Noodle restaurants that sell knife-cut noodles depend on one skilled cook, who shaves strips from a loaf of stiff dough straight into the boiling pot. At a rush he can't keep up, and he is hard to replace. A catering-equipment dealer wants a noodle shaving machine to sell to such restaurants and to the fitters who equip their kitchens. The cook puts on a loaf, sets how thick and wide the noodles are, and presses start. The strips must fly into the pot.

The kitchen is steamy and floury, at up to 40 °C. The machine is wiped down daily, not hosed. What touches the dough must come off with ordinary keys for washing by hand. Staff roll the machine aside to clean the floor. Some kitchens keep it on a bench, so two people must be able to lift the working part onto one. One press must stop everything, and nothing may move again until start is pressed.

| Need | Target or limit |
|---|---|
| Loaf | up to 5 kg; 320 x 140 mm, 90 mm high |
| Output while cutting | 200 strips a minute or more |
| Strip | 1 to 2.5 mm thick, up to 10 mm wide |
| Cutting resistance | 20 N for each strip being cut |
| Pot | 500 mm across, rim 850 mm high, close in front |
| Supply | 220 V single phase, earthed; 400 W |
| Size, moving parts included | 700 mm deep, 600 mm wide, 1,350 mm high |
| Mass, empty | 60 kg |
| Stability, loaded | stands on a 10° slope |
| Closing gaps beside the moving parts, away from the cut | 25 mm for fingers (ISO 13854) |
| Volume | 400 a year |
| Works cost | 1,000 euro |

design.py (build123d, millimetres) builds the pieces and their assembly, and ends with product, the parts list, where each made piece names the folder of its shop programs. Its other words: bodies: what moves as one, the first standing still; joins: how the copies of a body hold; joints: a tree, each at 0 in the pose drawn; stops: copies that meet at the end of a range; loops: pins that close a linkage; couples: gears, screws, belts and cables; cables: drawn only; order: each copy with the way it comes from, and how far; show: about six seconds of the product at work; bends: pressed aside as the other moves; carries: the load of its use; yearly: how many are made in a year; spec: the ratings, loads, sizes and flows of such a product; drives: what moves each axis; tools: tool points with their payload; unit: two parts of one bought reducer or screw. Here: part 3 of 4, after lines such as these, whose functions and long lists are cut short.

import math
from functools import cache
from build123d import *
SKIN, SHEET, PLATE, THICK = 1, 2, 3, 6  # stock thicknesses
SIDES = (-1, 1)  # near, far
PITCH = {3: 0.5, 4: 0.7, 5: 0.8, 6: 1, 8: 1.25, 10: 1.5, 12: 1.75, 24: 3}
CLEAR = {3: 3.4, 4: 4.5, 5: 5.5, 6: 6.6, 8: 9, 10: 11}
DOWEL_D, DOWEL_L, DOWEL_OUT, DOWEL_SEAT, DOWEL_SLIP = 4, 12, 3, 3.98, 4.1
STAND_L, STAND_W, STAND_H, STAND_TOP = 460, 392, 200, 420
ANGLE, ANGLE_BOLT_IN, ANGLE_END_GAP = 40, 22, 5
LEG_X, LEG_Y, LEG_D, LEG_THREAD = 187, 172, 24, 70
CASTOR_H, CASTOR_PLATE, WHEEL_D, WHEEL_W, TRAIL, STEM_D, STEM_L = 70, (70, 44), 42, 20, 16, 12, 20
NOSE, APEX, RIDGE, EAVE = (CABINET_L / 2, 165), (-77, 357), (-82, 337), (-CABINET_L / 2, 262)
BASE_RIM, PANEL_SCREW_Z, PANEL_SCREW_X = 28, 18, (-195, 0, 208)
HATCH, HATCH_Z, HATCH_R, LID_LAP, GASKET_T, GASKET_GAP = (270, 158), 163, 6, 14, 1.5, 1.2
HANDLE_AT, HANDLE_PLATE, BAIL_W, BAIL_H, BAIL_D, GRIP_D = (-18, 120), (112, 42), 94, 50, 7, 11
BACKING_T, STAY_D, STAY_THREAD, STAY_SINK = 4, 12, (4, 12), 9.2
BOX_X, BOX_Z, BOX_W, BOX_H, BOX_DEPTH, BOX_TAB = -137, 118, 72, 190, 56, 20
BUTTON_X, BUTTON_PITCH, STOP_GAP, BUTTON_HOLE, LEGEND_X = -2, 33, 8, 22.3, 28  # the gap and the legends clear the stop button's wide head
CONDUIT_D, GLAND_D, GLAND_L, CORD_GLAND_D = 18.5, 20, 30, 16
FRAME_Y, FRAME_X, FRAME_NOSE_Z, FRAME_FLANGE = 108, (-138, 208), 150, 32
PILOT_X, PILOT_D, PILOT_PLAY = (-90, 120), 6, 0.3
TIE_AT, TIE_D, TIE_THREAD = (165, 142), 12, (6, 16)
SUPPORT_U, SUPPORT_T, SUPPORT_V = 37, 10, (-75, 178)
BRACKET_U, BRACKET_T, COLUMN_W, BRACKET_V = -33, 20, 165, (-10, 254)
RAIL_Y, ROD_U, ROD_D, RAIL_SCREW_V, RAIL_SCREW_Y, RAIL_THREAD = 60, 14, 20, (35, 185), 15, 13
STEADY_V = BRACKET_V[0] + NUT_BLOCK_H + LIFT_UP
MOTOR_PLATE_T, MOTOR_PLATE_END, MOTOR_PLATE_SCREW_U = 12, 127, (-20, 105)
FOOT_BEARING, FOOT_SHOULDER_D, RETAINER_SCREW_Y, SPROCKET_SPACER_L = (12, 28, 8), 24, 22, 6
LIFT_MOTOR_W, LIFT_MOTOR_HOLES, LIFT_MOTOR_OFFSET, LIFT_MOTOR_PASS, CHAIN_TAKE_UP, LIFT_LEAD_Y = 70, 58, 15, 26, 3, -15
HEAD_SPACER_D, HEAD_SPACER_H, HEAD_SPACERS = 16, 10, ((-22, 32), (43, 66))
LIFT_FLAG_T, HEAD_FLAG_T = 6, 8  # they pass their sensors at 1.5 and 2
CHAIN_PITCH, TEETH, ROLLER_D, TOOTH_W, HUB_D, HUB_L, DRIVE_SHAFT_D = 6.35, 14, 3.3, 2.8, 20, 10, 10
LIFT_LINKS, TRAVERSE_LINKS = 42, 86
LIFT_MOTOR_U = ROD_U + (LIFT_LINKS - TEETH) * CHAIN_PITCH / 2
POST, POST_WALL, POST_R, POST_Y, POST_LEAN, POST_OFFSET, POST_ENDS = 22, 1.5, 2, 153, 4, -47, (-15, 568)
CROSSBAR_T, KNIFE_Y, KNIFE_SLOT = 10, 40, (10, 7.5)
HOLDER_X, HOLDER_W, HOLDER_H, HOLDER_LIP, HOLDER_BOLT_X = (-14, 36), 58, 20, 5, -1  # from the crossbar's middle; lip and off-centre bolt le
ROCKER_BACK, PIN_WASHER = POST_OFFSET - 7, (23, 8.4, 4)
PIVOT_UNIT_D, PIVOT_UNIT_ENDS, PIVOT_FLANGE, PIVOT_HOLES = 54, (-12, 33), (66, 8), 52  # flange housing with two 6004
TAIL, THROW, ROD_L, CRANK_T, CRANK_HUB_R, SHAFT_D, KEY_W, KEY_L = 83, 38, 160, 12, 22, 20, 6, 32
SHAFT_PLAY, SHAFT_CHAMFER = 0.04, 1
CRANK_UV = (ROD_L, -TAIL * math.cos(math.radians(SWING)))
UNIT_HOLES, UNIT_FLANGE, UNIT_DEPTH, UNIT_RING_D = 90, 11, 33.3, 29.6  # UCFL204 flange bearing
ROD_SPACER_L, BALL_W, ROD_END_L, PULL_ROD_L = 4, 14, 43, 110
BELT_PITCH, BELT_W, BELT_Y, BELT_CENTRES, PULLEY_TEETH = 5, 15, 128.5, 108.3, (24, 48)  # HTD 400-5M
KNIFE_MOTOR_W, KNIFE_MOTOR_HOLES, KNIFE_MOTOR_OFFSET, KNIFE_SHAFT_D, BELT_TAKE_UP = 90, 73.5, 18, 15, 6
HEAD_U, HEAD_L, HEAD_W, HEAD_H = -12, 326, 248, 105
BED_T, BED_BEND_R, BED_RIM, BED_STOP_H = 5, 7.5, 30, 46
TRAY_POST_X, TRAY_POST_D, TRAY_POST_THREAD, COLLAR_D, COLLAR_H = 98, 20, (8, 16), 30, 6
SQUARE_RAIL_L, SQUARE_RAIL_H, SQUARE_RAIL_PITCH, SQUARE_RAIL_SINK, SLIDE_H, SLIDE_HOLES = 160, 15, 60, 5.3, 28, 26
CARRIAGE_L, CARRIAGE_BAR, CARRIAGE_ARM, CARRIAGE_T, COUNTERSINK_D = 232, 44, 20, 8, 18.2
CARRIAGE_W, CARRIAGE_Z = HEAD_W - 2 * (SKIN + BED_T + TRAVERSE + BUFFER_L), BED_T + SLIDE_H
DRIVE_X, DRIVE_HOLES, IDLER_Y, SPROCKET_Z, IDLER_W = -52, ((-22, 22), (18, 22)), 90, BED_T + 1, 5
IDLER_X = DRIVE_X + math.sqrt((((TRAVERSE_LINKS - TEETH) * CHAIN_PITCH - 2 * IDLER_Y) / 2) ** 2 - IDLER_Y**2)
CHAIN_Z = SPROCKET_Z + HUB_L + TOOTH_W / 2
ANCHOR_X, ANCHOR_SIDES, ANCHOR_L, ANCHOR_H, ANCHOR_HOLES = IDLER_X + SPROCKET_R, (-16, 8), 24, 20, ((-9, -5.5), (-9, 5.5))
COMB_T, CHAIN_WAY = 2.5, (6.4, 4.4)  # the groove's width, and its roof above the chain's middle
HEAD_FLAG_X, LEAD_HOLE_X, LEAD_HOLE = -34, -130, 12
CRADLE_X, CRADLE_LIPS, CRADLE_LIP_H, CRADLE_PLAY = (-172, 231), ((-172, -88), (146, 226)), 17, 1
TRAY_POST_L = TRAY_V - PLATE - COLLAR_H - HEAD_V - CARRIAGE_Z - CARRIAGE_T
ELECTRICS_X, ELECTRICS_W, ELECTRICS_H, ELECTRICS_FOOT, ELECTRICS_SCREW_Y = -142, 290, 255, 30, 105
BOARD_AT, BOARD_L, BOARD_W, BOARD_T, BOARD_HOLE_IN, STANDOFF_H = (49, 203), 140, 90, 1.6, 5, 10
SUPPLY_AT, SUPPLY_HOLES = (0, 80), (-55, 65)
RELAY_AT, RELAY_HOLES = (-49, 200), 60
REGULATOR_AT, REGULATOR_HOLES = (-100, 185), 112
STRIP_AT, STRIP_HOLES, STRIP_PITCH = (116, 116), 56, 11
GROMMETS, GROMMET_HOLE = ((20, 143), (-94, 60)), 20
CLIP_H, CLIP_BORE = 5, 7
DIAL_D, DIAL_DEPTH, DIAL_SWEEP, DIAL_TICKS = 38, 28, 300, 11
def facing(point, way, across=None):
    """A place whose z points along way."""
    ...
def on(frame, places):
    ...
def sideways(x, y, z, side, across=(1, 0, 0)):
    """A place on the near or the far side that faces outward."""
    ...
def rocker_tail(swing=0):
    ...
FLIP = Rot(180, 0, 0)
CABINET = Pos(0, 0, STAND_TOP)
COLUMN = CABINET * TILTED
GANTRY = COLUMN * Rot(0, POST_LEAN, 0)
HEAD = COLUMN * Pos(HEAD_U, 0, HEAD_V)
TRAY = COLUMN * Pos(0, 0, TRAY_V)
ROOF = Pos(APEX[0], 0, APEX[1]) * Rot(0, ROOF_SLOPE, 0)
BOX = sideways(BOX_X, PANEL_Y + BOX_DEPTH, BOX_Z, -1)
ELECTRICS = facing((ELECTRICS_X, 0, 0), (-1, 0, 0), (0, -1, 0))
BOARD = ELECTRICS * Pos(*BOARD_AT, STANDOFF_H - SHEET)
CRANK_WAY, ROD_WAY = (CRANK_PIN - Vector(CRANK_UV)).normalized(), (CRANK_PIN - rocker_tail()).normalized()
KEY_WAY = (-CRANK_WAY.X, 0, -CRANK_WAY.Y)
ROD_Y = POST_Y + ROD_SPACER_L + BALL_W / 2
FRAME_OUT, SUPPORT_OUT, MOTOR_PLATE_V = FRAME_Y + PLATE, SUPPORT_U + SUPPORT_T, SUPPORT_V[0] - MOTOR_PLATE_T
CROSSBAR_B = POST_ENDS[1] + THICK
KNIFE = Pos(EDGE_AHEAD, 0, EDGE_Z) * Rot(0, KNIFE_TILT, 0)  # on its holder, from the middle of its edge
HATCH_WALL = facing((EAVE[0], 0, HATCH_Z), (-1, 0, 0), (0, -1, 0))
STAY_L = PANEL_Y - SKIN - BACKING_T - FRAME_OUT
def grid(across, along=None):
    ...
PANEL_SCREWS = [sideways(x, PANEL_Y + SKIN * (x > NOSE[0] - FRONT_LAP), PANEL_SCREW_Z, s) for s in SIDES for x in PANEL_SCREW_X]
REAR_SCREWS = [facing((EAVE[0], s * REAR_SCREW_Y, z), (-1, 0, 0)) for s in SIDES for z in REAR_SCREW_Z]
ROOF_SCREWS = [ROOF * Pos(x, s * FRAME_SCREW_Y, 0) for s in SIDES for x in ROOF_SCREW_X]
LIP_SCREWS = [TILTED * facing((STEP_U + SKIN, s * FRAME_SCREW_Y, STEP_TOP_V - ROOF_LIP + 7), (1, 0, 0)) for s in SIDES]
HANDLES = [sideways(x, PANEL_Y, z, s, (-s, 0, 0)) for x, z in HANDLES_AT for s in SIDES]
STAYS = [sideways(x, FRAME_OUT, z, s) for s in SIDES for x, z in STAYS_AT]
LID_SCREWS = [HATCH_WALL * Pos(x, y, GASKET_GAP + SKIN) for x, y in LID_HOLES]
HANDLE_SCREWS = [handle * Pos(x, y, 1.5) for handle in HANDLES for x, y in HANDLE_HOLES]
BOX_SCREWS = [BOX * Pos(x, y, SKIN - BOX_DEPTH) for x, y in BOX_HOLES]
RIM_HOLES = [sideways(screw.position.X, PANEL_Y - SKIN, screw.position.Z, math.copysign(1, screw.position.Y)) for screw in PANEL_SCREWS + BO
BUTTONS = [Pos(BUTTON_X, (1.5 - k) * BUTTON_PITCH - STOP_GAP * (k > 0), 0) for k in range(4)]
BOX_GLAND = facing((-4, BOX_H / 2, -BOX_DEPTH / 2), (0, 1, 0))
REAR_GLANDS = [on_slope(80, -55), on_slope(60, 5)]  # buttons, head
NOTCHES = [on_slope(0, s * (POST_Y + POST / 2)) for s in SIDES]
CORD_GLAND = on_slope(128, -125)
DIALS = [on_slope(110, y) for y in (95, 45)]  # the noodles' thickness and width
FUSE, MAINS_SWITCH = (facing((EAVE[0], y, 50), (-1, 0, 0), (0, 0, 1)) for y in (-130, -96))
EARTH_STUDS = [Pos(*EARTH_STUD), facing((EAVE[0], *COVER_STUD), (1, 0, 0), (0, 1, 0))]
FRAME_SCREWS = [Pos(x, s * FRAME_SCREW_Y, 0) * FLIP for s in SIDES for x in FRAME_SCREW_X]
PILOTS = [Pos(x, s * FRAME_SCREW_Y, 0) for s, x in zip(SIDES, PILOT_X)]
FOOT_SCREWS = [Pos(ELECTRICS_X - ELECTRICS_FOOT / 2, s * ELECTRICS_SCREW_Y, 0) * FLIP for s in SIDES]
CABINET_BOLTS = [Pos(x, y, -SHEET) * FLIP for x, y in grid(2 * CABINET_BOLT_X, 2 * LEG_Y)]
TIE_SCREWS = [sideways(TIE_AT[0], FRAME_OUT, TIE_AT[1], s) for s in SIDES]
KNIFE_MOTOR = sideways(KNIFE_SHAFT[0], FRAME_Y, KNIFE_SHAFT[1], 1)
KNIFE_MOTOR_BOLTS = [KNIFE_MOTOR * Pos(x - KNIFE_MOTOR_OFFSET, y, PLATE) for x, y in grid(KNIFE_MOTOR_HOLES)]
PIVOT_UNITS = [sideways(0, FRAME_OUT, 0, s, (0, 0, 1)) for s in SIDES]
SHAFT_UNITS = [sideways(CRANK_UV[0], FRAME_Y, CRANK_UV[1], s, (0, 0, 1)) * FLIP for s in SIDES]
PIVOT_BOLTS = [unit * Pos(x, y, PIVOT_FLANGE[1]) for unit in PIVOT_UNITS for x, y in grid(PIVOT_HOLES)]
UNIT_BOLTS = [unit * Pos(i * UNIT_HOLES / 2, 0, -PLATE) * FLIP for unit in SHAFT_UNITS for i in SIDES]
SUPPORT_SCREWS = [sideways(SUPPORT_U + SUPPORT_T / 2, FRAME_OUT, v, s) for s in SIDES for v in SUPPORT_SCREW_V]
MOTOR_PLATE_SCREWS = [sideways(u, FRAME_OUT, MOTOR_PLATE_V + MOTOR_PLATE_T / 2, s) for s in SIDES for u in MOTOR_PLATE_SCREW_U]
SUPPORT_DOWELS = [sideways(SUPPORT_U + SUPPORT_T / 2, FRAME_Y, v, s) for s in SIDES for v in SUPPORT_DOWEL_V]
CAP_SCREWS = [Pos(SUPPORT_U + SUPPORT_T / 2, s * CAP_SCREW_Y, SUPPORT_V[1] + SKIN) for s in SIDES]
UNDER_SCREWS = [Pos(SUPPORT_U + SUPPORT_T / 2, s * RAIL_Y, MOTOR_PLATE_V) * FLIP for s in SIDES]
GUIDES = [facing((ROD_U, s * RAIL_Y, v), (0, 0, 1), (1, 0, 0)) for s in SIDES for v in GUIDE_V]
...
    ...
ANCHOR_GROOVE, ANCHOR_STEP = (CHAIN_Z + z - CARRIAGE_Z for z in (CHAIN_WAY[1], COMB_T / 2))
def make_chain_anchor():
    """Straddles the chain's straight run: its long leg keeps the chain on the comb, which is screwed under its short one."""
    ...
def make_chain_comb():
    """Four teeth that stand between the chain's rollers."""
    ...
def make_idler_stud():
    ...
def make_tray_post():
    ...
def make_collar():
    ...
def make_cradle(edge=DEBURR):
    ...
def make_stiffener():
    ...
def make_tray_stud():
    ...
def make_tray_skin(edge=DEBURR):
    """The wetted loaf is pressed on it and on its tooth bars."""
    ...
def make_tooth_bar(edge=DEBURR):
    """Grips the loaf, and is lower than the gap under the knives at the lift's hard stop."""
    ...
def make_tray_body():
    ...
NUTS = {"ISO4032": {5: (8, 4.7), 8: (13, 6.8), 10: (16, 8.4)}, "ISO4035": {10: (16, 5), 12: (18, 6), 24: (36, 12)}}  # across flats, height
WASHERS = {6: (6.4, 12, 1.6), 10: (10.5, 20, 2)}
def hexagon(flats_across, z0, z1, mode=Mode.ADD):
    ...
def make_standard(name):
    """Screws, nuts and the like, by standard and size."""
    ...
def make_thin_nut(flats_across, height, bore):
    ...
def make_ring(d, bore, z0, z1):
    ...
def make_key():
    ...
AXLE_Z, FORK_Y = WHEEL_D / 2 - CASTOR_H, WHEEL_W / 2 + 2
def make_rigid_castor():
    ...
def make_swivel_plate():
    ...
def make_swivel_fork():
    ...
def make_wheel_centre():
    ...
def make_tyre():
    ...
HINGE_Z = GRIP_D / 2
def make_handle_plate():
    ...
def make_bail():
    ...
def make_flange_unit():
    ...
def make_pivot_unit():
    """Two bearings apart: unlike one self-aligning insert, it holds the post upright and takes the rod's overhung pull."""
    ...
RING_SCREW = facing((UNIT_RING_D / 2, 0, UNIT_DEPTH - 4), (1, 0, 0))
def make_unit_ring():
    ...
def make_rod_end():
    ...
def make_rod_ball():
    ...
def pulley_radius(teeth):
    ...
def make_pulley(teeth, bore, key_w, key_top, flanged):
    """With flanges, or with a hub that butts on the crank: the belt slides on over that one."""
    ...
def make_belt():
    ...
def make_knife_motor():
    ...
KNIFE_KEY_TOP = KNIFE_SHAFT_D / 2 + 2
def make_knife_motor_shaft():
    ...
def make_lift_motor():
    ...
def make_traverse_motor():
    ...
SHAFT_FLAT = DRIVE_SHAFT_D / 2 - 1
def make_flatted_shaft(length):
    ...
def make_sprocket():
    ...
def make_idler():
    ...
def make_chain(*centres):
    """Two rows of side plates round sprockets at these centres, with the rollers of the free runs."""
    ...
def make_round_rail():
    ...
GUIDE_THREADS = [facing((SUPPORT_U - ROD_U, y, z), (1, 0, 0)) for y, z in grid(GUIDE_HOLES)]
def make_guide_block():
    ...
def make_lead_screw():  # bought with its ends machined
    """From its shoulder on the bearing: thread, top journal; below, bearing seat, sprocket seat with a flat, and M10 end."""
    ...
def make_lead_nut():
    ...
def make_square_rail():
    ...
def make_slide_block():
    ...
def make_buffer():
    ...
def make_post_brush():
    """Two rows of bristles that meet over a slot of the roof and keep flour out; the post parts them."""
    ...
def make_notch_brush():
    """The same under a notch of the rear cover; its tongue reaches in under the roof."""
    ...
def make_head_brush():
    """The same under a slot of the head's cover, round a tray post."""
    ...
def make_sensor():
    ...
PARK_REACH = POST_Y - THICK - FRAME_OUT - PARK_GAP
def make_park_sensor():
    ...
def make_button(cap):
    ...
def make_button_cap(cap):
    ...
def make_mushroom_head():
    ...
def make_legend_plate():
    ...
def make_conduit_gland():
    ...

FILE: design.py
def make_cord_gland():
    with BuildPart() as part:
        turned((0, -8), (8, -8), (8, 0), (7.6, 0), (7.6, 5.5), (10.6, 5.5), (10.6, 19), (7.6, 25), (0, 25))
        hexagon(19, 0, 3.5)
        Hole(4)
    return part.part


def make_grommet(hole, t):
    with BuildPart() as part:
        r, lip = hole / 2, 0.58 * hole
        turned((r - 2, 2), (lip, 2), (lip, 0), (r, 0), (r, -t), (lip, -t), (lip, -t - 2), (r - 2, -t - 2))
    return part.part


def make_plug():
    with BuildPart() as part:
        extrude(Plane.XZ * outline((-5, 0), (-11, -50), (11, -50), (5, 0)), 15, both=True)
        fillet(part.edges().filter_by(Axis.Y, reverse=True).filter_by(Axis.X, reverse=True), 4)
        for x, y in ((-4, -7), (-4, 7), (5, 0)):
            block((x - 3, x + 3), (y - 0.75, y + 0.75), (-50, -68))
    return part.part


def make_supply():
    with BuildPart() as part:
        Box(159, 97, 30, align=UP)
        block((65, 80), (-35, 35), (16, 30), Mode.SUBTRACT)
        with Locations((-8, 0, 30)), GridLocations(12, 0, 11, 1):
            Box(4, 76, 2, mode=Mode.SUBTRACT)
        drill([Pos(x, 0, 0) * FLIP for x in SUPPLY_HOLES], 3, 6)
    return part.part


def make_eared_case(width, length, height, holes):
    with BuildPart() as part:
        Box(width, length, height, align=UP)
        Box(14, holes + 10, 2, align=UP)
        drill([Pos(0, s * holes / 2, 2) for s in SIDES], CLEAR[4], 2)
    return part.part


def make_fuse_holder():
    with BuildPart() as part:
        turned((0, 12), (6.5, 12), (6.5, 3), (8, 3), (8, 0), (6, 0), (6, -12), (5, -12), (5, -30), (0, -30))
    return part.part


def make_mains_switch():
    with BuildPart() as part:
        turned((0, -38), (9, -38), (9, -22), (11, -22), (11, 0), (14.5, 0), (14.5, 9), (13.5, 11), (0, 11))
        with BuildSketch(Plane.XY.offset(11)):
            SlotOverall(24, 7)
        extrude(amount=11)
    return part.part


def make_dial():
    with BuildPart() as part:
        turned((0, -DIAL_DEPTH), (9, -DIAL_DEPTH), (9, -22), (11, -22), (11, 0), (DIAL_D / 2, 0), (DIAL_D / 2, 3), (3.05, 3), (3.05, -8), (0, -8))
        with Locations((0, 0, 3)), PolarLocations(DIAL_D / 2 - 3, DIAL_TICKS, 90 - DIAL_SWEEP / 2, DIAL_SWEEP, endpoint=True):
            Box(4, 0.6, 0.3, align=DOWN, mode=Mode.SUBTRACT)
    return part.part


def make_dial_knob():
    with BuildPart() as part:
        turned((0, -8), (3, -8), (3, 3.5), (12, 3.5), (11, 17), (10, 18), (0, 18))
        block((-0.5, 0.5), (3, 12), (17.5, 18), Mode.SUBTRACT)
    return part.part


def make_cable_clip():
    with BuildPart() as part:
        Box(12, 20, 1.5, align=UP)
        with Locations(facing((0, 0, CLIP_H), (1, 0, 0))):
            Cylinder(CLIP_H - 0.4, 6)
            Cylinder(CLIP_BORE / 2, 12, mode=Mode.SUBTRACT)
    return part.part


def make_earth_lug():
    with BuildPart() as part:
        extrude(hull((0, 0, 5), (0, 14, 2.5)), 1, dir=(0, 0, 1))
        block((-2.5, 2.5), (8, 18), (0, 5))
        Hole(2.65)
    return part.part


# Layout: each piece's body (one for all its copies, or one for each) and places
STAND_Z = STAND_TOP - STAND_H
CORNERS = [Pos(i * STAND_L / 2, j * STAND_W / 2, STAND_Z) * Rot(0, 0, turn) for i, j, turn in ((-1, -1, 0), (1, -1, 90), (1, 1, 180), (-1, 1, 270))]
STAND_BOLTS = [corner * facing(at, way) for corner in CORNERS for z in (ANGLE / 2, STAND_H - ANGLE / 2) for at, way in (((ANGLE_BOLT_IN, 0, z), (0, -1, 0)), ((0, ANGLE_BOLT_IN, z), (-1, 0, 0)))]
LOW_RAILS = [Rot(0, 0, 90 * k) * Pos(0, SHEET - (STAND_L if k % 2 else STAND_W) / 2, STAND_Z) for k in range(4)]
HIGH_RAILS = [rail * Pos(0, 0, STAND_H) * Rot(0, 180, 0) for rail in LOW_RAILS]
LEGS = [Pos(x, y, CASTOR_H) for x, y in grid(2 * LEG_X, 2 * LEG_Y)]  # the rear pair first
CORNER_PLATES = [corner * facing((0, 0, THICK), (0, 0, -1), (0, 1, 0)) if k % 2 else corner for k, corner in enumerate(CORNERS)]
LEG_NUTS = [leg * Pos(0, 0, STAND_Z - CASTOR_H) * FLIP for leg in LEGS]
WHEELS = [leg * sideways(TRAIL * (k < 2), 0, AXLE_Z, 1) for k, leg in enumerate(LEGS)]
WHEEL_BODIES = ["rear near wheel", "rear far wheel", "front near wheel", "front far wheel"]
BAILS, RODS, IDLERS, KNOBS = ["near bail", "far bail", "near front bail", "far front bail"], ["near rod", "far rod"], ["near idler", "far idler"], ["thickness knob", "width knob"]
ROD_ALONG = (ROD_WAY.X, 0, ROD_WAY.Y)
TAIL_EYES = on(COLUMN, [sideways(rocker_tail().X, ROD_Y, rocker_tail().Y, s, ROD_ALONG) for s in SIDES])
CRANK_EYES = [eye * Pos(ROD_L, 0, 0) * Rot(0, 0, 180) for eye in TAIL_EYES]
EYES = TAIL_EYES + CRANK_EYES
EYE_BODIES = ["gantry", "gantry", "crank", "crank"]
RINGS = on(COLUMN, SHAFT_UNITS)
SMALL_PULLEY = CABINET * KNIFE_MOTOR * Pos(0, 0, BELT_Y - FRAME_Y)
LARGE_PULLEY = COLUMN * sideways(CRANK_UV[0], BELT_Y, CRANK_UV[1], 1, KEY_WAY)
PIVOT_PINS = on(GANTRY, [sideways(0, POST_Y - THICK, 0, s) for s in SIDES])
PIN_SEATS = [*raised(PIVOT_PINS, THICK), *behind(PIVOT_PINS, PIN_INNER)]
POSTS = on(GANTRY, [Pos(POST_OFFSET, s * (POST_Y + POST / 2), 0) for s in SIDES])
HOLDERS = on(GANTRY, [Pos(POST_OFFSET, s * KNIFE_Y, CROSSBAR_B) for s in SIDES])
HOLDER_BOLTS = [holder * Pos(HOLDER_BOLT_X, 0, CROSSBAR_T) for holder in HOLDERS]
LEAD_SCREW, LEAD_NUT = COLUMN * Pos(ROD_U, 0, SUPPORT_V[0]), COLUMN * Pos(ROD_U, 0, BRACKET_V[0])
FOOT = LEAD_SCREW * Pos(0, 0, -FOOT_BEARING[2])

SPROCKETS = [*on(COLUMN, [Pos(u, 0, LIFT_SPROCKET_V) * FLIP for u in (ROD_U, LIFT_MOTOR_U)]), HEAD * Pos(DRIVE_X, 0, SPROCKET_Z)]
SPROCKET_BODIES = ["lead screw", "lift motor", "traverse motor"]
IDLER_PLACES = on(HEAD, [Pos(IDLER_X, s * IDLER_Y, CHAIN_Z) for s in SIDES])
SQUARE_RAILS = on(HEAD, [Pos(s * TRAY_POST_X, 0, BED_T) for s in SIDES])
TRAY_POSTS = on(HEAD, [Pos(s * TRAY_POST_X, 0, CARRIAGE_Z + CARRIAGE_T) for s in SIDES])
BUTTON_PLACES = on(CABINET * BOX, BUTTONS)
GLANDS = [CABINET * BOX * BOX_GLAND, *on(CABINET, REAR_GLANDS), HEAD * HEAD_GLAND]
GLAND_BODIES = ["frame"] * 3 + ["lift"]
PANEL = CABINET * ELECTRICS
PLUG = CABINET * Pos(EAVE[0] - 17, -140, 238)
EARTH_SEATS = [CABINET * stud * Pos(0, 0, t) for stud, t in zip(EARTH_STUDS, (SHEET, SKIN))]
CLIPS = [  # each with its x along the cable: three on the base, one on the motor plate, four on the electrics panel
    *[CABINET * facing((x, y, SHEET), (0, 0, 1), way) for x, y, way in ((-25, -22, (-1, 0, 0)), (-30, 60, (3, -1, 0)), (70, 0, (2, -1, 0)))],
    COLUMN * facing((MOTOR_PLATE_END, LIFT_LEAD_Y, MOTOR_PLATE_V + MOTOR_PLATE_T / 2), (1, 0, 0), (0, 0, -1)),
    *[CABINET * facing((ELECTRICS_X + SHEET, y, z), (1, 0, 0), way) for y, z, way in ((-66, GROMMETS[0][1], (0, 1, 0)), (30, GROMMETS[0][1], (0, -1, 0)), (-96, 196, (0, 0, -1)), (70, 196, (0, 0, -1)))]]
UPPER_BOX_SCREWS = [screw for screw in BOX_SCREWS if screw.position.Z > BASE_RIM]


LAYOUT = {
    "Stand post": ("frame", CORNERS),
    "Bottom rail": ("frame", LOW_RAILS[::2]),
    "Top rail": ("frame", HIGH_RAILS[::2]),
    "Cross rail": ("frame", LOW_RAILS[1::2] + HIGH_RAILS[1::2]),
    "Corner plate": ("frame", CORNER_PLATES),
    "Leg": ("frame", LEGS),
    "Swivel plate": ("frame", LEGS[:2]),
    "Swivel fork": (["near swivel", "far swivel"], LEGS[:2]),
    "Rigid castor": ("frame", LEGS[2:]),
    "Swivel wheel": (WHEEL_BODIES[:2], WHEELS[:2]),
    "Swivel tyre": (WHEEL_BODIES[:2], WHEELS[:2]),
    "Rigid wheel": (WHEEL_BODIES[2:], WHEELS[2:]),
    "Rigid tyre": (WHEEL_BODIES[2:], WHEELS[2:]),
    "Weld nut": ("frame", on(CABINET, behind(CABINET_BOLTS, 2 * SHEET))),
    "Stay": ("frame", on(CABINET, STAYS)),
    "Handle plate": ("frame", on(CABINET, HANDLES)),
    "Bail": (BAILS, on(CABINET, HANDLES)),
    "Grip": (BAILS, [CABINET * handle * facing((0, BAIL_H, HINGE_Z), (1, 0, 0)) for handle in HANDLES]),
    "Box cheek": ("frame", [CABINET * BOX * facing((x, 0, -SKIN), (1, 0, 0), (0, 1, 0)) for x in (-BOX_W / 2, BOX_W / 2 - SKIN)]),
    "Stop button": ("frame", BUTTON_PLACES[:1]),
    "Jog button": ("frame", BUTTON_PLACES[1:3]),
    "Start button": ("frame", BUTTON_PLACES[3:]),
    "Dial": ("frame", on(CABINET, DIALS)),
    "Dial knob": (KNOBS, on(CABINET, DIALS)),
    "Button nut": ("frame", behind(BUTTON_PLACES + on(CABINET, [MAINS_SWITCH, *DIALS]), SKIN)),
    "Legend plate": ("frame", [place * Pos(LEGEND_X, 0, 0) for place in BUTTON_PLACES]),
    "Conduit gland": (GLAND_BODIES, GLANDS),
    "Gland nut": (GLAND_BODIES, behind(GLANDS[:3], SKIN) + behind(GLANDS[3:], SHEET)),
    "Flange bearing": ("frame", RINGS),
    "Bearing ring": ("crank", RINGS),
    "Pivot bearing": ("frame", on(COLUMN, PIVOT_UNITS)),
    "Pivot ring": ("gantry", on(COLUMN, PIVOT_UNITS)),
    "Key": ("crank", [COLUMN * crank * facing((KEY_SEAT, 0, KEY_Y - POST_Y + CRANK_T / 2), (1, 0, 0), (0, 0, 1)) for crank in CRANKS]),
    "Crank": ("crank", on(COLUMN, CRANKS)),
    "Rod end": (RODS * 2, EYES),
    "Rod end ball": (EYE_BODIES, EYES),
    "Rod spacer": (EYE_BODIES, raised(EYES, -BALL_W / 2 - ROD_SPACER_L)),
    "Rocker plate": ("gantry", [GANTRY * Pos(0, s * (POST_Y - THICK / 2), 0) * Rot(90, 0, 0) for s in SIDES]),
    "Pivot pin": ("gantry", PIVOT_PINS),
    "Pivot washer": ("gantry", PIN_SEATS),
    "Post": ("gantry", raised(POSTS, POST_ENDS[0])),
    "Post cap": ("gantry", [post * Pos(0, 0, POST_ENDS[1]) * Rot(0, 0, turn) for post, turn in zip(POSTS, (0, 90))]),
    "Knife holder": ("gantry", HOLDERS),
    "Knife": ("gantry", [holder * KNIFE for holder in HOLDERS]),
    "Round rail": ("lift", [COLUMN * Pos(ROD_U, s * RAIL_Y, 0) for s in SIDES]),
    "Guide block": ("frame", on(COLUMN, GUIDES)),
    "Sprocket": (SPROCKET_BODIES, SPROCKETS),
    "Gusset": ("lift", [COLUMN * TOP_BLOCK * Pos(0, s * (COLUMN_W + SHEET) / 2, 0) * Rot(90, 0, 0) for s in SIDES]),
    "Head spacer": ("lift", raised(on(COLUMN, BED_SCREWS), -BED_T - HEAD_SPACER_H)),
    "Limit sensor": (["frame", "frame", "lift", "lift"], on(COLUMN, LIFT_SENSORS) + on(HEAD, END_SENSORS)),
    "Buffer": (["frame", "carriage", "carriage"], [COLUMN * LIFT_BUFFER, *on(HEAD, CARRIAGE_BUFFERS)]),
    "Square rail": ("lift", SQUARE_RAILS),
    "Slide block": ("carriage", SQUARE_RAILS),
    "Idler stud": ("lift", raised(IDLER_PLACES, BED_T - CHAIN_Z)),
    "Idler bearing": ("lift", IDLER_PLACES),
    "Idler": (IDLERS, IDLER_PLACES),
    "Tray post": ("carriage", TRAY_POSTS),
    "Collar": ("carriage", raised(TRAY_POSTS, TRAY_POST_L)),
    "Tray stud": ("carriage", on(TRAY, HOOKS)),
    "Tooth bar": ("carriage", on(TRAY, TOOTH_PLACES)),
    "Post brush": ("frame", [CABINET * ROOF * Pos(0, s * (POST_Y + POST / 2), 0) for s in SIDES]),
    "Notch brush": ("frame", on(CABINET, NOTCHES)),
    "Earth lug": ("frame", EARTH_SEATS),
    "Earth lock washer": ("frame", EARTH_SEATS),
    "Cable clip": ("frame", CLIPS),
    "Head brush": ("lift", [HEAD * Pos(s * TRAY_POST_X, 0, HEAD_H - SKIN) for s in SIDES]),
    "Panel grommet": ("frame", [PANEL * Pos(*at) for at in GROMMETS]),
}

# Every screw of the knife drive, the gantry and the sprockets is set with medium threadlocker.
HARDWARE = {  # the standard part, then as in LAYOUT
    "Stand bolt": ("ISO7380 M8x12", "frame", STAND_BOLTS),
    "Stand nut": ("ISO4032 M8", "frame", behind(STAND_BOLTS, 2 * SHEET)),
    "Leg nut": ("ISO4035 M24", "frame", LEG_NUTS),
    "Leg lock nut": ("ISO4035 M24", "frame", raised(LEG_NUTS, NUTS["ISO4035"][LEG_D][1])),
    "Cabinet bolt": ("ISO7380 M8x12", "frame", on(CABINET, CABINET_BOLTS)),
    "Frame screw": ("ISO7380 M6x12", "frame", on(CABINET, FRAME_SCREWS)),
    "Frame nut": ("CLINCH M6", "frame", on(CABINET, behind(FRAME_SCREWS, SHEET + PLATE))),
    "Pilot pin": (f"ISO2338 {PILOT_D}x12", "frame", on(CABINET, PILOTS)),
    "Foot screw": ("ISO7380 M5x8", "frame", on(CABINET, FOOT_SCREWS)),
    "Panel nut": ("CLINCH M5", "frame", on(CABINET, behind(FOOT_SCREWS, 2 * SHEET))),
    "Earth stud": ("STUD M5x12", "frame", on(CABINET, EARTH_STUDS)),
    "Earth nut": ("ISO4032 M5", "frame", raised(EARTH_SEATS, 1.6)),
    "Side screw": ("ISO7380 M4x6", "frame", on(CABINET, PANEL_SCREWS)),
    "Rim nut": ("CLINCH M4", "frame", on(CABINET, behind(RIM_HOLES, SHEET))),
    "Rear screw": ("ISO7380 M4x6", "frame", on(CABINET, REAR_SCREWS)),
    "Rear nut": ("CLINCH M4", "frame", on(CABINET, behind(REAR_SCREWS, 2 * SKIN))),
    "Lid screw": ("ISO7380 M4x8", "frame", on(CABINET, LID_SCREWS)),
    "Lid nut": ("CLINCH M4", "frame", on(CABINET, behind(LID_SCREWS, GASKET_GAP + 2 * SKIN))),
    "Roof screw": ("ISO7380 M4x6", "frame", on(CABINET, ROOF_SCREWS + LIP_SCREWS)),
    "Roof nut": ("CLINCH M4", "frame", on(CABINET, behind(ROOF_SCREWS, SKIN + PLATE))),
    "Lip nut": ("CLINCH M4", "frame", on(CABINET, behind(LIP_SCREWS, 2 * SKIN))),
    "Handle screw": ("ISO7380 M4x8", "frame", on(CABINET, HANDLE_SCREWS)),
    "Stay screw": ("ISO7380 M4x12", "frame", on(CABINET, behind(STAYS, PLATE))),
    "Backing screw": ("ISO10642 M4x12", "frame", on(CABINET, raised(STAYS, STAY_L + BACKING_T - (STAY_SINK - 2.24 * 4) / 2))),
    "Box screw": ("ISO7380 M4x6", "frame", on(CABINET, BOX_SCREWS)),
    "Box nut": ("CLINCH M4", "frame", on(CABINET, behind(UPPER_BOX_SCREWS, 2 * SKIN))),
    "Tie screw": ("ISO4762 M6x16", "frame", on(CABINET, TIE_SCREWS)),
    "Chassis screw": ("ISO4762 M5x16", "frame", on(COLUMN, SUPPORT_SCREWS + MOTOR_PLATE_SCREWS)),
    "Dowel": (f"ISO2338 {DOWEL_D}x{DOWEL_L}", ["frame"] * 4 + ["lift"] * 2 + ["gantry"] * 4,
              raised(on(COLUMN, SUPPORT_DOWELS + TOP_DOWELS) + on(GANTRY * Pos(POST_OFFSET, 0, CROSSBAR_B), CROSSBAR_DOWELS), DOWEL_OUT - DOWEL_L)),
    "Cap screw": ("ISO7380 M4x8", "frame", on(COLUMN, CAP_SCREWS)),
    "Bearing bolt": ("ISO7380 M10x25", "frame", on(COLUMN, UNIT_BOLTS)),
    "Bearing nut": ("ISO4032 M10", "frame", on(COLUMN, behind(UNIT_BOLTS, UNIT_FLANGE + PLATE))),
    "Pivot bolt": ("ISO4762 M5x20", "frame", on(COLUMN, PIVOT_BOLTS)),
    "Pivot nut": ("ISO4032 M5", "frame", on(COLUMN, behind(PIVOT_BOLTS, PIVOT_FLANGE[1] + PLATE))),
    "Ring set screw": ("ISO4026 M6x5", "crank", [ring * RING_SCREW * Pos(0, 0, 5 - (UNIT_RING_D - SHAFT_D + SHAFT_PLAY) / 2) for ring in RINGS]),
    "Knife motor bolt": ("ISO7380 M6x16", "frame", on(CABINET, KNIFE_MOTOR_BOLTS)),
    "Key set screw": ("ISO4026 M5x8", "crank", [hub * facing((KEY_TOP + 8, 0, 0), (1, 0, 0)) for hub in (*on(COLUMN, CRANKS), LARGE_PULLEY)]),
    "Pulley set screw": ("ISO4026 M5x6", "knife motor", [SMALL_PULLEY * facing((KNIFE_KEY_TOP + 6, 0, 0), (1, 0, 0))]),  # it ends below the belt's teeth
    "Pull rod": (f"ROD M10x{PULL_ROD_L}", RODS, [eye * facing(((ROD_L + PULL_ROD_L) / 2, 0, 0), (1, 0, 0)) for eye in TAIL_EYES]),
    "Rod lock nut": ("ISO4035 M10", RODS * 2, [eye * facing((ROD_END_L, 0, 0), (1, 0, 0)) for eye in EYES]),
    "Crank pin": ("ISO7380 M10x30", "crank", raised(CRANK_EYES, BALL_W / 2)),
    "Tail pin": ("ISO7380 M10x40", "gantry", raised(TAIL_EYES, BALL_W / 2)),
    "Tail nut": ("ISO7040 M10", "gantry", behind(TAIL_EYES, BALL_W / 2 + ROD_SPACER_L + THICK)),
    "Pivot screw": ("ISO7380 M8x16", "gantry", raised(PIN_SEATS, PIN_WASHER[2])),
    "Crossbar screw": ("ISO7380 M6x16", "gantry", raised(POSTS, CROSSBAR_B + CROSSBAR_T)),
    "Holder washer": ("ISO7089 M6", "gantry", HOLDER_BOLTS),
    "Holder screw": ("ISO4762 M6x25", "gantry", raised(HOLDER_BOLTS, WASHERS[6][2])),
    "Knife screw": ("ISO7380 M4x8", "gantry", [holder * screw for holder in HOLDERS for screw in KNIFE_SCREWS]),
    "Guide screw": ("ISO7380 M6x20", "frame", on(COLUMN, GUIDE_SCREWS)),
    "Round rail screw": ("ISO4762 M5x16", "lift", on(COLUMN, RAIL_SCREWS)),
    "Nut block screw": ("ISO4762 M6x35", "lift", on(COLUMN, NUT_BLOCK_SCREWS)),
    "Lead nut screw": ("ISO4762 M4x12", "lift", [LEAD_NUT * Pos(hole.X, hole.Y, -5) * FLIP for hole in NUT_HOLES]),
    "Steady screw": ("ISO7380 M5x25", "frame", on(COLUMN, STEADY_SCREWS)),
    "Motor plate screw": ("ISO4762 M5x25", "frame", on(COLUMN, UNDER_SCREWS)),
    "Retainer screw": ("ISO7380 M4x14", "frame", on(COLUMN, RETAINER_SCREWS)),
    "Lift motor screw": ("ISO7380 M5x25", "frame", on(COLUMN, LIFT_MOTOR_SCREWS)),
    "Sprocket set screw": ("ISO4026 M4x6", SPROCKET_BODIES, [sprocket * facing((SHAFT_FLAT + 6, 0, HUB_L / 2), (1, 0, 0)) for sprocket in SPROCKETS]),
    "Sprocket nut": ("ISO4035 M10", "lead screw", raised(SPROCKETS[:1], HUB_L + TOOTH_W)),
    "Flag screw": ("ISO7380 M4x14", ["lift"] * 2 + ["carriage"] * 2, flag_screws(COLUMN * LIFT_FLAG, LIFT_FLAG_T) + flag_screws(HEAD * HEAD_FLAG, HEAD_FLAG_T)),
    "Lift sensor screw": ("ISO4762 M3x16", "frame", on(COLUMN, sensor_screws(LIFT_SENSORS))),
    "End sensor screw": ("ISO4762 M3x18", "lift", on(HEAD, sensor_screws(END_SENSORS))),
    "Park sensor nut": ("ISO4035 M12x1", "frame", [COLUMN * PARK_SENSOR, *behind([COLUMN * PARK_SENSOR], PLATE)]),
    "Top block screw": ("ISO4762 M6x35", "lift", on(COLUMN, TOP_SCREWS)),
    "Gusset screw": ("ISO4762 M5x12", "lift", on(COLUMN, SIDE_SCREWS)),
    "Bed screw": ("ISO7380 M6x30", "lift", on(COLUMN, BED_SCREWS)),
    "Square rail screw": ("ISO4762 M4x14", "lift", on(HEAD, SQUARE_RAIL_SCREWS)),
    "Traverse motor screw": ("ISO7380 M5x12", "lift", on(HEAD, DRIVE_SCREWS)),
    "Idler screw": ("ISO7380 M5x20", "lift", on(HEAD, IDLER_SCREWS)),
    "Slide screw": ("ISO4762 M4x12", "carriage", on(HEAD, SLIDE_SCREWS)),
    "Anchor screw": ("ISO4762 M4x30", "carriage", on(HEAD, ANCHOR_SCREWS)),
    "Comb nut": ("CLINCH M4", "carriage", on(HEAD, behind(ANCHOR_SCREWS, CARRIAGE_T - ANCHOR_STEP + COMB_T))),
    "Tray post screw": ("ISO10642 M8x20", "carriage", behind(TRAY_POSTS, CARRIAGE_T)),
    "Head cover screw": ("ISO7380 M4x6", "lift", on(HEAD, COVER_SCREWS)),
    "Gland bracket screw": ("ISO7380 M4x8", "lift", on(HEAD, GLAND_SCREWS)),
    "Cradle screw": ("ISO7380 M8x20", "carriage", on(TRAY, CRADLE_SCREWS)),
    "Tray screw": ("ISO4762 M5x8", "carriage", on(TRAY, TRAY_SCREWS)),
    "Tray nut": ("CLINCH M5", "carriage", on(TRAY, behind(TRAY_SCREWS, PLATE + SKIN))),
    "Standoff": (f"STANDOFF M3x{STANDOFF_H}", "frame", on(PANEL, STANDOFFS)),
    "Board screw": ("ISO7380 M3x6", "frame", on(PANEL, raised(STANDOFFS, STANDOFF_H + BOARD_T))),
    "Supply screw": ("ISO7380 M3x6", "frame", on(PANEL, SUPPLY_SCREWS)),
    "Electrics screw": ("ISO7380 M4x8", "frame", on(PANEL, UNIT_SCREWS)),
    "Electrics nut": ("CLINCH M4", "frame", on(PANEL, behind(UNIT_SCREWS, 2 + SHEET))),
    "Fuse holder nut": ("ISO4035 M12x1", "frame", behind([CABINET * FUSE], SKIN)),
}
LAYOUT |= {name: row[1:] for name, row in HARDWARE.items()}


def placed(name, piece):
    return [place * piece for place in LAYOUT[name][1]]


def hardware(name):
    return placed(name, make_standard(HARDWARE[name][0]))


if __name__ == "__main__":
    assembly = Compound(children=[
        *placed("Stand post", make_stand_post()),  # Stand post
        *placed("Bottom rail", make_bottom_rail()),  # Bottom rail
        *placed("Top rail", make_top_rail()),  # Top rail
        *placed("Cross rail", make_cross_rail()),  # Cross rail
        *placed("Corner plate", make_corner_plate()),  # Corner plate
        *placed("Leg", make_leg()),  # Leg
        *placed("Swivel plate", make_swivel_plate()),  # Swivel plate
        *placed("Swivel fork", make_swivel_fork()),  # Swivel fork
        *placed("Swivel wheel", make_wheel_centre()),  # Swivel wheel
        *placed("Swivel tyre", make_tyre()),  # Swivel tyre
        *placed("Rigid castor", make_rigid_castor()),  # Rigid castor
        *placed("Rigid wheel", make_wheel_centre()),  # Rigid wheel
        *placed("Rigid tyre", make_tyre()),  # Rigid tyre
        CABINET * make_base(),  # Base-1
        *placed("Weld nut", make_thin_nut(14, 6.5, 8)),  # Weld nut
        CABINET * make_near_panel(),  # Near panel-1
        CABINET * make_far_panel(),  # Far panel-1
        CABINET * make_front_cover(),  # Front cover-1
        CABINET * make_rear_cover(),  # Rear cover-1
        CABINET * HATCH_WALL * Pos(0, 0, GASKET_GAP) * make_service_lid(),  # Service lid-1
        CABINET * HATCH_WALL * Pos(0, 0, GASKET_GAP - GASKET_T) * make_lid_gasket(),  # Lid gasket-1
        CABINET * ROOF * make_roof(),  # Roof-1
        CABINET * make_handle_backing(),  # Handle backing-1
        CABINET * make_far_backing(),  # Far backing-1
        *placed("Stay", make_stay()),  # Stay
        *placed("Handle plate", make_handle_plate()),  # Handle plate
        *placed("Bail", make_bail()),  # Bail
        *placed("Grip", make_ring(GRIP_D, BAIL_D, 8 - BAIL_W / 2, BAIL_W / 2 - 8)),  # Grip
        CABINET * BOX * make_button_box(),  # Button box-1
        *placed("Box cheek", make_box_cheek()),  # Box cheek
        *placed("Stop button", make_button(22)),  # Stop button
        *placed("Jog button", make_button(22)),  # Jog button
        *placed("Start button", make_button(26)),  # Start button
        BUTTON_PLACES[0] * make_mushroom_head(),  # Stop cap-1
        *[place * make_button_cap(22) for place in BUTTON_PLACES[1:3]],  # Jog cap
        BUTTON_PLACES[3] * make_button_cap(26),  # Start cap-1
        *placed("Button nut", make_thin_nut(25, 3, 22)),  # Button nut
        *placed("Legend plate", make_legend_plate()),  # Legend plate
        *placed("Conduit gland", make_conduit_gland()),  # Conduit gland
        *placed("Gland nut", make_thin_nut(26, 5, GLAND_D)),  # Gland nut
        CABINET * CORD_GLAND * make_cord_gland(),  # Cord gland-1
        behind([CABINET * CORD_GLAND], SKIN)[0] * make_thin_nut(22, 5, CORD_GLAND_D),  # Cord gland nut-1
        PLUG * make_plug(),  # Plug-1
        CABINET * FUSE * make_fuse_holder(),  # Fuse holder-1
        CABINET * MAINS_SWITCH * make_mains_switch(),  # Mains switch-1
        *placed("Dial", make_dial()),  # Dial
        *placed("Dial knob", make_dial_knob()),  # Dial knob
        CABINET * make_near_frame(),  # Near frame-1
        CABINET * make_far_frame(),  # Far frame-1
        CABINET * sideways(TIE_AT[0], -FRAME_Y, TIE_AT[1], 1) * make_tie_bar(),  # Tie bar-1
        *placed("Flange bearing", make_flange_unit()),  # Flange bearing
        *placed("Bearing ring", make_unit_ring()),  # Bearing ring
        *placed("Pivot bearing", make_pivot_unit()),  # Pivot bearing
        *placed("Pivot ring", make_ring(UNIT_RING_D, SHAFT_D, *PIVOT_UNIT_ENDS)),  # Pivot ring
        CABINET * KNIFE_MOTOR * make_knife_motor(),  # Knife motor-1
        CABINET * KNIFE_MOTOR * make_knife_motor_shaft(),  # Knife motor shaft-1
        SMALL_PULLEY * make_pulley(PULLEY_TEETH[0], KNIFE_SHAFT_D, 5, KNIFE_KEY_TOP, True),  # Small pulley-1
        LARGE_PULLEY * make_pulley(PULLEY_TEETH[1], SHAFT_D, KEY_W, KEY_TOP, False),  # Large pulley-1
        SMALL_PULLEY * make_belt(),  # Belt-1
        LARGE_PULLEY * Pos(0, 0, -BELT_Y) * make_cross_shaft(),  # Cross shaft-1
        *placed("Key", make_key()),  # Key
        *placed("Crank", make_crank()),  # Crank
        *placed("Rod end", make_rod_end()),  # Rod end
        *placed("Rod end ball", make_rod_ball()),  # Rod end ball
        *placed("Rod spacer", make_rod_spacer()),  # Rod spacer
        *placed("Rocker plate", make_rocker_plate()),  # Rocker plate
        *placed("Pivot pin", make_pivot_pin()),  # Pivot pin
        *placed("Pivot washer", make_ring(*PIN_WASHER[:2], 0, PIN_WASHER[2])),  # Pivot washer
        *placed("Post", make_post()),  # Post
        *placed("Post cap", make_post_cap()),  # Post cap
        GANTRY * Pos(POST_OFFSET, 0, CROSSBAR_B) * make_crossbar(),  # Crossbar-1

        *placed("Knife holder", make_knife_holder()),  # Knife holder
        *placed("Knife", make_knife()),  # Knife
        COLUMN * PARK_SENSOR * make_park_sensor(),  # Park sensor-1
        COLUMN * make_support_plate(),  # Support plate-1
        COLUMN * make_motor_plate(),  # Motor plate-1
        *placed("Guide block", make_guide_block()),  # Guide block
        *placed("Round rail", make_round_rail()),  # Round rail
        COLUMN * make_lift_bracket(),  # Lift bracket-1
        LEAD_NUT * make_nut_block(),  # Nut block-1
        LEAD_NUT * make_lead_nut(),  # Lead nut-1
        LEAD_SCREW * make_lead_screw(),  # Lead screw-1
        COLUMN * Pos(ROD_U, 0, STEADY_V) * make_steady(),  # Steady-1
        FOOT * make_ring(FOOT_BEARING[1], 17.2, 0, FOOT_BEARING[2]),  # Foot bearing outer-1
        FOOT * make_ring(17.1, FOOT_BEARING[0], 0, FOOT_BEARING[2]),  # Foot bearing inner-1
        LEAD_SCREW * make_retainer(),  # Retainer-1
        FOOT * FLIP * make_sprocket_spacer(),  # Sprocket spacer-1
        *placed("Sprocket", make_sprocket()),  # Sprocket
        SPROCKETS[0] * Pos(0, 0, HUB_L + TOOTH_W / 2) * make_chain((0, 0), (LIFT_MOTOR_U - ROD_U, 0)),  # Lift chain-1
        COLUMN * LIFT_MOTOR * make_lift_motor(),  # Lift motor-1
        COLUMN * LIFT_MOTOR * make_flatted_shaft(32),  # Lift motor shaft-1
        *placed("Buffer", make_buffer()),  # Buffer
        COLUMN * LIFT_FLAG * make_lift_flag(),  # Lift flag-1
        HEAD * HEAD_FLAG * make_traverse_flag(),  # Traverse flag-1
        *placed("Limit sensor", make_sensor()),  # Limit sensor
        COLUMN * TOP_BLOCK * make_top_block(),  # Top block-1
        *placed("Gusset", make_gusset()),  # Gusset
        *placed("Head spacer", make_head_spacer()),  # Head spacer
        HEAD * make_bed(),  # Bed-1
        HEAD * make_head_cover(),  # Head cover-1
        HEAD * make_gland_bracket(),  # Gland bracket-1
        HEAD * Pos(DRIVE_X, 0, 0) * make_traverse_motor(),  # Traverse motor-1
        HEAD * Pos(DRIVE_X, 0, 0) * make_flatted_shaft(20),  # Traverse motor shaft-1
        HEAD * Pos(LEAD_HOLE_X, 0, BED_T) * make_grommet(LEAD_HOLE, BED_T),  # Bed grommet-1
        *placed("Idler stud", make_idler_stud()),  # Idler stud
        *placed("Idler bearing", make_ring(10, 5.1, -IDLER_W / 2, IDLER_W / 2)),  # Idler bearing
        *placed("Idler", make_idler()),  # Idler
        HEAD * Pos(0, 0, CHAIN_Z) * make_chain((DRIVE_X, 0), (IDLER_X, -IDLER_Y), (IDLER_X, IDLER_Y)),  # Traverse chain-1
        *placed("Square rail", make_square_rail()),  # Square rail
        *placed("Slide block", make_slide_block()),  # Slide block
        HEAD * CARRIAGE * make_carriage(),  # Carriage-1
        HEAD * Pos(ANCHOR_X, 0, CARRIAGE_Z) * make_chain_anchor(),  # Chain anchor-1
        HEAD * Pos(ANCHOR_X, 0, CHAIN_Z) * make_chain_comb(),  # Chain comb-1
        *placed("Tray post", make_tray_post()),  # Tray post
        *placed("Collar", make_collar()),  # Collar
        TRAY * make_cradle(),  # Cradle-1
        TRAY * Pos(CRADLE_X[0], 0, -PLATE) * make_stiffener(),  # Stiffener-1
        *placed("Tray stud", make_tray_stud()),  # Tray stud
        TRAY * make_tray_body(),  # Tray body-1
        TRAY * make_tray_skin(),  # Tray skin-1
        *placed("Tooth bar", make_tooth_bar()),  # Tooth bar
        PANEL * make_electrics_panel(),  # Electrics panel-1
        CABINET * BOARD * make_control_board(),  # Control board-1
        PANEL * Pos(*SUPPLY_AT) * make_supply(),  # Power supply-1
        PANEL * Pos(*RELAY_AT) * make_eared_case(34, 48, 36, RELAY_HOLES),  # Knife relay-1
        PANEL * Pos(*REGULATOR_AT) * make_eared_case(56, 100, 44, REGULATOR_HOLES),  # Speed controller-1
        PANEL * Pos(*STRIP_AT) * make_eared_case(22, 4 * STRIP_PITCH, 14, STRIP_HOLES),  # Terminal strip-1
        *placed("Panel grommet", make_grommet(GROMMET_HOLE, SHEET)),  # Panel grommet
        *placed("Earth lug", make_earth_lug()),  # Earth lug
        *placed("Earth lock washer", make_ring(10, 5.3, 1, 1.6)),  # Earth lock washer
        *placed("Cable clip", make_cable_clip()),  # Cable clip
        COLUMN * make_column_cap(),  # Column cap-1
        *placed("Post brush", make_post_brush()),  # Post brush
        *placed("Notch brush", make_notch_brush()),  # Notch brush
        *placed("Head brush", make_head_brush()),  # Head brush
        *hardware("Dowel"),  # Dowel
        *hardware("Cap screw"),  # Cap screw
        *hardware("Stand bolt"),  # Stand bolt
        *hardware("Stand nut"),  # Stand nut
        *hardware("Leg nut"),  # Leg nut
        *hardware("Leg lock nut"),  # Leg lock nut
        *hardware("Cabinet bolt"),  # Cabinet bolt
        *hardware("Frame screw"),  # Frame screw
        *hardware("Frame nut"),  # Frame nut
        *hardware("Pilot pin"),  # Pilot pin
        *hardware("Foot screw"),  # Foot screw
        *hardware("Panel nut"),  # Panel nut
        *hardware("Earth stud"),  # Earth stud
        *hardware("Earth nut"),  # Earth nut
        *hardware("Side screw"),  # Side screw
        *hardware("Rim nut"),  # Rim nut
        *hardware("Rear screw"),  # Rear screw
        *hardware("Rear nut"),  # Rear nut
        *hardware("Lid screw"),  # Lid screw
        *hardware("Lid nut"),  # Lid nut
        *hardware("Roof screw"),  # Roof screw
        *hardware("Roof nut"),  # Roof nut
        *hardware("Lip nut"),  # Lip nut
        *hardware("Handle screw"),  # Handle screw
        *hardware("Stay screw"),  # Stay screw
        *hardware("Backing screw"),  # Backing screw
        *hardware("Box screw"),  # Box screw
        *hardware("Box nut"),  # Box nut
        *hardware("Tie screw"),  # Tie screw
        *hardware("Chassis screw"),  # Chassis screw
        *hardware("Bearing bolt"),  # Bearing bolt
        *hardware("Bearing nut"),  # Bearing nut
        *hardware("Pivot bolt"),  # Pivot bolt
        *hardware("Pivot nut"),  # Pivot nut
        *hardware("Ring set screw"),  # Ring set screw
        *hardware("Knife motor bolt"),  # Knife motor bolt
        *hardware("Key set screw"),  # Key set screw
        *hardware("Pulley set screw"),  # Pulley set screw
        *hardware("Pull rod"),  # Pull rod
        *hardware("Rod lock nut"),  # Rod lock nut
        *hardware("Crank pin"),  # Crank pin
        *hardware("Tail pin"),  # Tail pin
        *hardware("Tail nut"),  # Tail nut
        *hardware("Pivot screw"),  # Pivot screw
        *hardware("Crossbar screw"),  # Crossbar screw
        *hardware("Holder washer"),  # Holder washer
        *hardware("Holder screw"),  # Holder screw
        *hardware("Knife screw"),  # Knife screw
        *hardware("Guide screw"),  # Guide screw
        *hardware("Round rail screw"),  # Round rail screw
        *hardware("Nut block screw"),  # Nut block screw
        *hardware("Lead nut screw"),  # Lead nut screw
        *hardware("Steady screw"),  # Steady screw
        *hardware("Motor plate screw"),  # Motor plate screw
        *hardware("Retainer screw"),  # Retainer screw
        *hardware("Lift motor screw"),  # Lift motor screw
        *hardware("Sprocket set screw"),  # Sprocket set screw
        *hardware("Sprocket nut"),  # Sprocket nut
        *hardware("Flag screw"),  # Flag screw
        *hardware("Lift sensor screw"),  # Lift sensor screw
        *hardware("End sensor screw"),  # End sensor screw
        *hardware("Park sensor nut"),  # Park sensor nut
        *hardware("Top block screw"),  # Top block screw
        *hardware("Gusset screw"),  # Gusset screw
        *hardware("Bed screw"),  # Bed screw
        *hardware("Square rail screw"),  # Square rail screw
        *hardware("Traverse motor screw"),  # Traverse motor screw
        *hardware("Idler screw"),  # Idler screw
        *hardware("Slide screw"),  # Slide screw
        *hardware("Anchor screw"),  # Anchor screw
        *hardware("Comb nut"),  # Comb nut
        *hardware("Tray post screw"),  # Tray post screw
        *hardware("Head cover screw"),  # Head cover screw
        *hardware("Gland bracket screw"),  # Gland bracket screw
        *hardware("Cradle screw"),  # Cradle screw
        *hardware("Tray screw"),  # Tray screw
        *hardware("Tray nut"),  # Tray nut
        *hardware("Standoff"),  # Standoff
        *hardware("Board screw"),  # Board screw
        *hardware("Supply screw"),  # Supply screw
        *hardware("Electrics screw"),  # Electrics screw
        *hardware("Electrics nut"),  # Electrics nut
        *hardware("Fuse holder nut"),  # Fuse holder nut
    ])


def copies(name, *numbers):
    """The names of a piece's copies: all of them, or those with these numbers."""
    return [f"{name}-{n}" for n in numbers or range(1, len(LAYOUT[name][1]) + 1 if name in LAYOUT else 2)]


def way_of(place, local=(0, 0, 1)):
    return [round(v, 5) for v in (place * Pos(*local)).position - place.position]


def point_of(place, local=(0, 0, 0)):
    return [round(v, 3) for v in (place * Pos(*local)).position]


def thread(place, d, depth, male=False, pitch=None):
    return {"male": male, "d": d, "pitch": pitch or PITCH[d], "from": point_of(place), "to": point_of(place, (0, 0, -depth))}


def bought(name, finish, grams, *threads, **more):
    return {"bought": name, "finish": finish, "grams": grams, **({"threads": list(threads)} if threads else {}), **more}


def hinge(name, base, place, moves=None, **more):
    return {"name": name, "type": "hinge", "on": base, "moves": moves or name, "at": point_of(place), "axis": way_of(place), **more}


STAINLESS, STEEL, ALUMINIUM = "stainless steel 304", "mild steel S235", "aluminium 6061-T6"
MADE = {
    (STAINLESS, "brushed stainless steel"): ["Stand post", "Top rail", "Bottom rail", "Cross rail"],
    (STAINLESS, "stainless steel"): [
        "Corner plate", "Base", "Near panel", "Far panel", "Front cover", "Rear cover", "Service lid", "Roof", "Button box", "Box cheek", "Rocker plate", "Post", "Post cap",
        "Column cap", "Gusset", "Head cover", "Gland bracket", "Tray post", "Collar", "Cradle", "Stiffener", "Tray stud", "Tray body", "Tray skin", "Tooth bar"],
    (STEEL, "zinc steel"): ["Near frame", "Far frame", "Tie bar", "Crank", "Rod spacer", "Retainer", "Sprocket spacer", "Lift flag", "Traverse flag", "Idler stud", "Chain comb"],
    (STEEL, "blackened steel"): ["Leg", "Head spacer"],  # zinc with a black passivation
    ("steel C45", "steel"): ["Cross shaft"],
    ("steel C45", "blackened steel"): ["Pivot pin"],
    (ALUMINIUM, "aluminium"): ["Support plate", "Motor plate", "Lift bracket", "Nut block", "Top block", "Carriage", "Chain anchor", "Crossbar", "Stay"],
    (ALUMINIUM, "black anodised"): ["Knife holder"],
    ("stainless steel 420", "steel"): ["Knife"],
    ("acetal (POM)", "white plastic"): ["Steady"],
    ("aluminium 5052-H32", "aluminium"): ["Electrics panel", "Bed", "Handle backing", "Far backing"],
    ("rubber EPDM", "black rubber"): ["Lid gasket"],
    ("FR4", "green"): ["Control board"],
}
SWIVEL, RIGID = "swivel castor 42 mm with brake, M12 stem, 40 kg", "rigid castor 42 mm, M12 stem, 40 kg"
HANDLE, FLANGE_UNIT, ROD_END = "sprung chest handle 112 x 42", "flange ball bearing unit UCFL204, sealed", "rod end SI10 M10, maintenance-free"
PIVOT_UNIT, DIAL = "flange housing with two sealed ball bearings 6004 and spacer, bore 20", "22 mm panel potentiometer 10k IP65, 24 V, with knob and scale"
KNIFE_DRIVE = "induction gear motor 220 V 150 W, 90 frame, 6:1, with tacho, thermal cut-out and spring-applied brake 1 N m"
LIFT_DRIVE, WORM_DRIVE = "DC gear motor 24 V 40 W, 70 frame, 6:1, 500 rpm, with Hall encoder", "DC worm gear motor 24 V 30 W, 30:1, 100 rpm, with Hall encoder"
ROUND_GUIDE, SQUARE_GUIDE, SCREW_SET = "linear guide SBR20, supported rail with two open ball blocks", "linear guide HGR15, rail with ball block", "lead screw Tr16x4 with bronze flange nut"
IDLER_UNIT = "idler sprocket 04C, 14 teeth, on a sealed ball bearing"
STOP, JOG, START = (f"22 mm push button IP65, 24 V 5 A, {kind}" for kind in ("red 40 mm mushroom head, latching, turned to release, normally closed with positive opening", "green, normally open", "green, large cap, normally open"))
STEM = thread(Pos(0, 0, STEM_L), STEM_D, STEM_L, True)
BARREL, GLAND_THREAD = thread(Pos(), 22, 22, True, 1), thread(Pos(), GLAND_D, 9, True, 1.5)


def pulley_thread(teeth, key_top):
    return thread(facing((pulley_radius(teeth), 0, 0), (1, 0, 0)), 5, pulley_radius(teeth) - key_top - 0.3)


BOUGHT = {
    "Swivel plate": bought(SWIVEL, "black paint", 60, STEM),
    "Swivel fork": bought(SWIVEL, "black paint", 90),
    "Swivel wheel": bought(SWIVEL, "white plastic", 14),
    "Swivel tyre": bought(SWIVEL, "black plastic", 16),
    "Rigid castor": bought(RIGID, "black paint", 120, STEM),
    "Rigid wheel": bought(RIGID, "white plastic", 14),
    "Rigid tyre": bought(RIGID, "black plastic", 16),
    "Weld nut": bought("weld nut DIN 929 M8, A2", "stainless steel", 6, thread(FLIP, 8, 6.5), material=STAINLESS),
    "Handle plate": bought(HANDLE, "stainless steel", 70),
    "Bail": bought(HANDLE, "stainless steel", 75),
    "Grip": bought(HANDLE, "black plastic", 5),
    "Stop button": bought(STOP, "chrome", 35, BARREL),
    "Stop cap": bought(STOP, "#b8323c plastic", 15),
    "Jog button": bought(JOG, "chrome", 35, BARREL),
    "Jog cap": bought(JOG, "#0a8c64 plastic", 3),
    "Start button": bought(START, "chrome", 35, BARREL),
    "Start cap": bought(START, "#0a8c64 plastic", 4),
    "Button nut": bought("panel nut M22x1", "nickel", 4, thread(FLIP, 22, 3, pitch=1)),
    "Legend plate": bought("self-adhesive legend plate 13 x 27", "black plastic", 1),
    "Conduit gland": bought("conduit gland M20x1.5 for 18.5 conduit", "black plastic", 10, GLAND_THREAD, material="PA6"),
    "Gland nut": bought("gland lock nut M20x1.5", "black plastic", 2, thread(FLIP, GLAND_D, 5, pitch=1.5), material="PA6"),
    "Cord gland": {"bought": "GLAND M16", "finish": "black plastic"},
    "Cord gland nut": bought("gland lock nut M16x1.5", "black plastic", 2, thread(FLIP, CORD_GLAND_D, 5, pitch=1.5), material="PA6"),
    "Plug": bought("earthed mains plug 250 V 10 A, moulded on its cord", "black plastic", 40),
    "Fuse holder": bought("sealed panel fuse holder IP67 with 5 x 20 fuse, 250 V T4 A", "black plastic", 8, thread(Pos(), 12, 12, True, 1)),
    "Mains switch": bought("22 mm rotary mains switch IP65, 250 V 10 A", "black plastic", 40, BARREL),
    "Dial": bought(DIAL, "black plastic", 22, BARREL),
    "Dial knob": bought(DIAL, "black plastic", 8),
    "Pivot bearing": bought(PIVOT_UNIT, "aluminium", 230),
    "Pivot ring": bought(PIVOT_UNIT, "steel", 90),
    "Flange bearing": bought(FLANGE_UNIT, "#2d5a78 paint", 370),
    "Bearing ring": bought(FLANGE_UNIT, "steel", 80, thread(RING_SCREW, 6, (UNIT_RING_D - SHAFT_D) / 2)),
    "Knife motor": bought(KNIFE_DRIVE, "light grey paint", 4950, *[thread(Pos(x - KNIFE_MOTOR_OFFSET, y, 0), 6, 16) for x, y in grid(KNIFE_MOTOR_HOLES)]),
    "Knife motor shaft": bought(KNIFE_DRIVE, "steel", 100),
    "Small pulley": bought("timing pulley HTD 24-5M-15, flanged, bore 15 with keyway", "aluminium", 50, pulley_thread(PULLEY_TEETH[0], KNIFE_KEY_TOP)),
    "Large pulley": bought("timing pulley HTD 48-5M-15, with hub, bore 20 with keyway", "aluminium", 190, pulley_thread(PULLEY_TEETH[1], KEY_TOP)),
    "Belt": bought("timing belt HTD 400-5M-15", "black rubber", 25, material="rubber"),
    "Key": bought("parallel key DIN 6885 A 6x6x32", "steel", 9),
    "Rod end": bought(ROD_END, "zinc steel", 60, thread(facing((ROD_END_L, 0, 0), (1, 0, 0)), 10, 22)),
    "Rod end ball": bought(ROD_END, "steel", 16),
    "Pivot washer": bought("hardened thick washer DIN 6340 8.4", "zinc steel", 11),
    "Park sensor": bought("inductive proximity sensor M12, flush, 24 V NPN, 4 mm", "nickel", 25, thread(Pos(0, 0, PARK_REACH), 12, PARK_REACH + 11, True, 1)),
    "Limit sensor": bought("inductive proximity sensor SN04-N2, 24 V NPN normally closed, 4 mm", "#1f6fb5 plastic", 25),
    "Guide block": bought(ROUND_GUIDE, "aluminium", 200, *[thread(place, 6, 13) for place in GUIDE_THREADS]),
    "Round rail": bought(ROUND_GUIDE, "chrome", 880),
    "Lead screw": bought(SCREW_SET, "steel", 240, thread(Pos(0, 0, LIFT_SPROCKET_V - SUPPORT_V[0] - 20) * FLIP, 10, 9, True)),
    "Lead nut": bought(SCREW_SET, "bronze", 85),
    "Foot bearing outer": {"bought": "BEARING 6001"},
    "Foot bearing inner": {"bought": "BEARING 6001"},
    "Sprocket": bought("sprocket 04C, 14 teeth, bore 10", "blackened steel", 30, thread(facing((HUB_D / 2, 0, HUB_L / 2), (1, 0, 0)), 4, (HUB_D - DRIVE_SHAFT_D) / 2)),
    "Lift chain": bought(f"roller chain 04C, {LIFT_LINKS} links", "blackened steel", 40),
    "Traverse chain": bought(f"roller chain 04C, {TRAVERSE_LINKS} links", "blackened steel", 82),
    "Lift motor": bought(LIFT_DRIVE, "black paint", 1380, *[thread(Pos(x - LIFT_MOTOR_OFFSET, y, 0), 5, 16) for x, y in grid(LIFT_MOTOR_HOLES)]),
    "Lift motor shaft": bought(LIFT_DRIVE, "steel", 30),
    "Traverse motor": bought(WORM_DRIVE, "black paint", 850, *[thread(Pos(x, s * y, 0), 5, 12) for x, y in DRIVE_HOLES for s in SIDES]),
    "Traverse motor shaft": bought(WORM_DRIVE, "steel", 25),
    "Idler bearing": bought(IDLER_UNIT, "steel", 2),
    "Idler": bought(IDLER_UNIT, "blackened steel", 15),
    "Square rail": bought(SQUARE_GUIDE, "steel", 232),
    "Slide block": bought(SQUARE_GUIDE, "steel", 180, *[thread(Pos(x, y, SLIDE_H), 4, 6) for x, y in grid(SLIDE_HOLES)]),
    "Buffer": bought("rubber buffer 15 x 25 with M4 stud", "black rubber", 8, thread(Pos(), 4, 10, True)),
    "Bed grommet": bought(f"grommet for a {LEAD_HOLE} mm hole", "black rubber", 1, material="rubber"),
    "Panel grommet": bought(f"grommet for a {GROMMET_HOLE} mm hole", "black rubber", 3, material="rubber"),
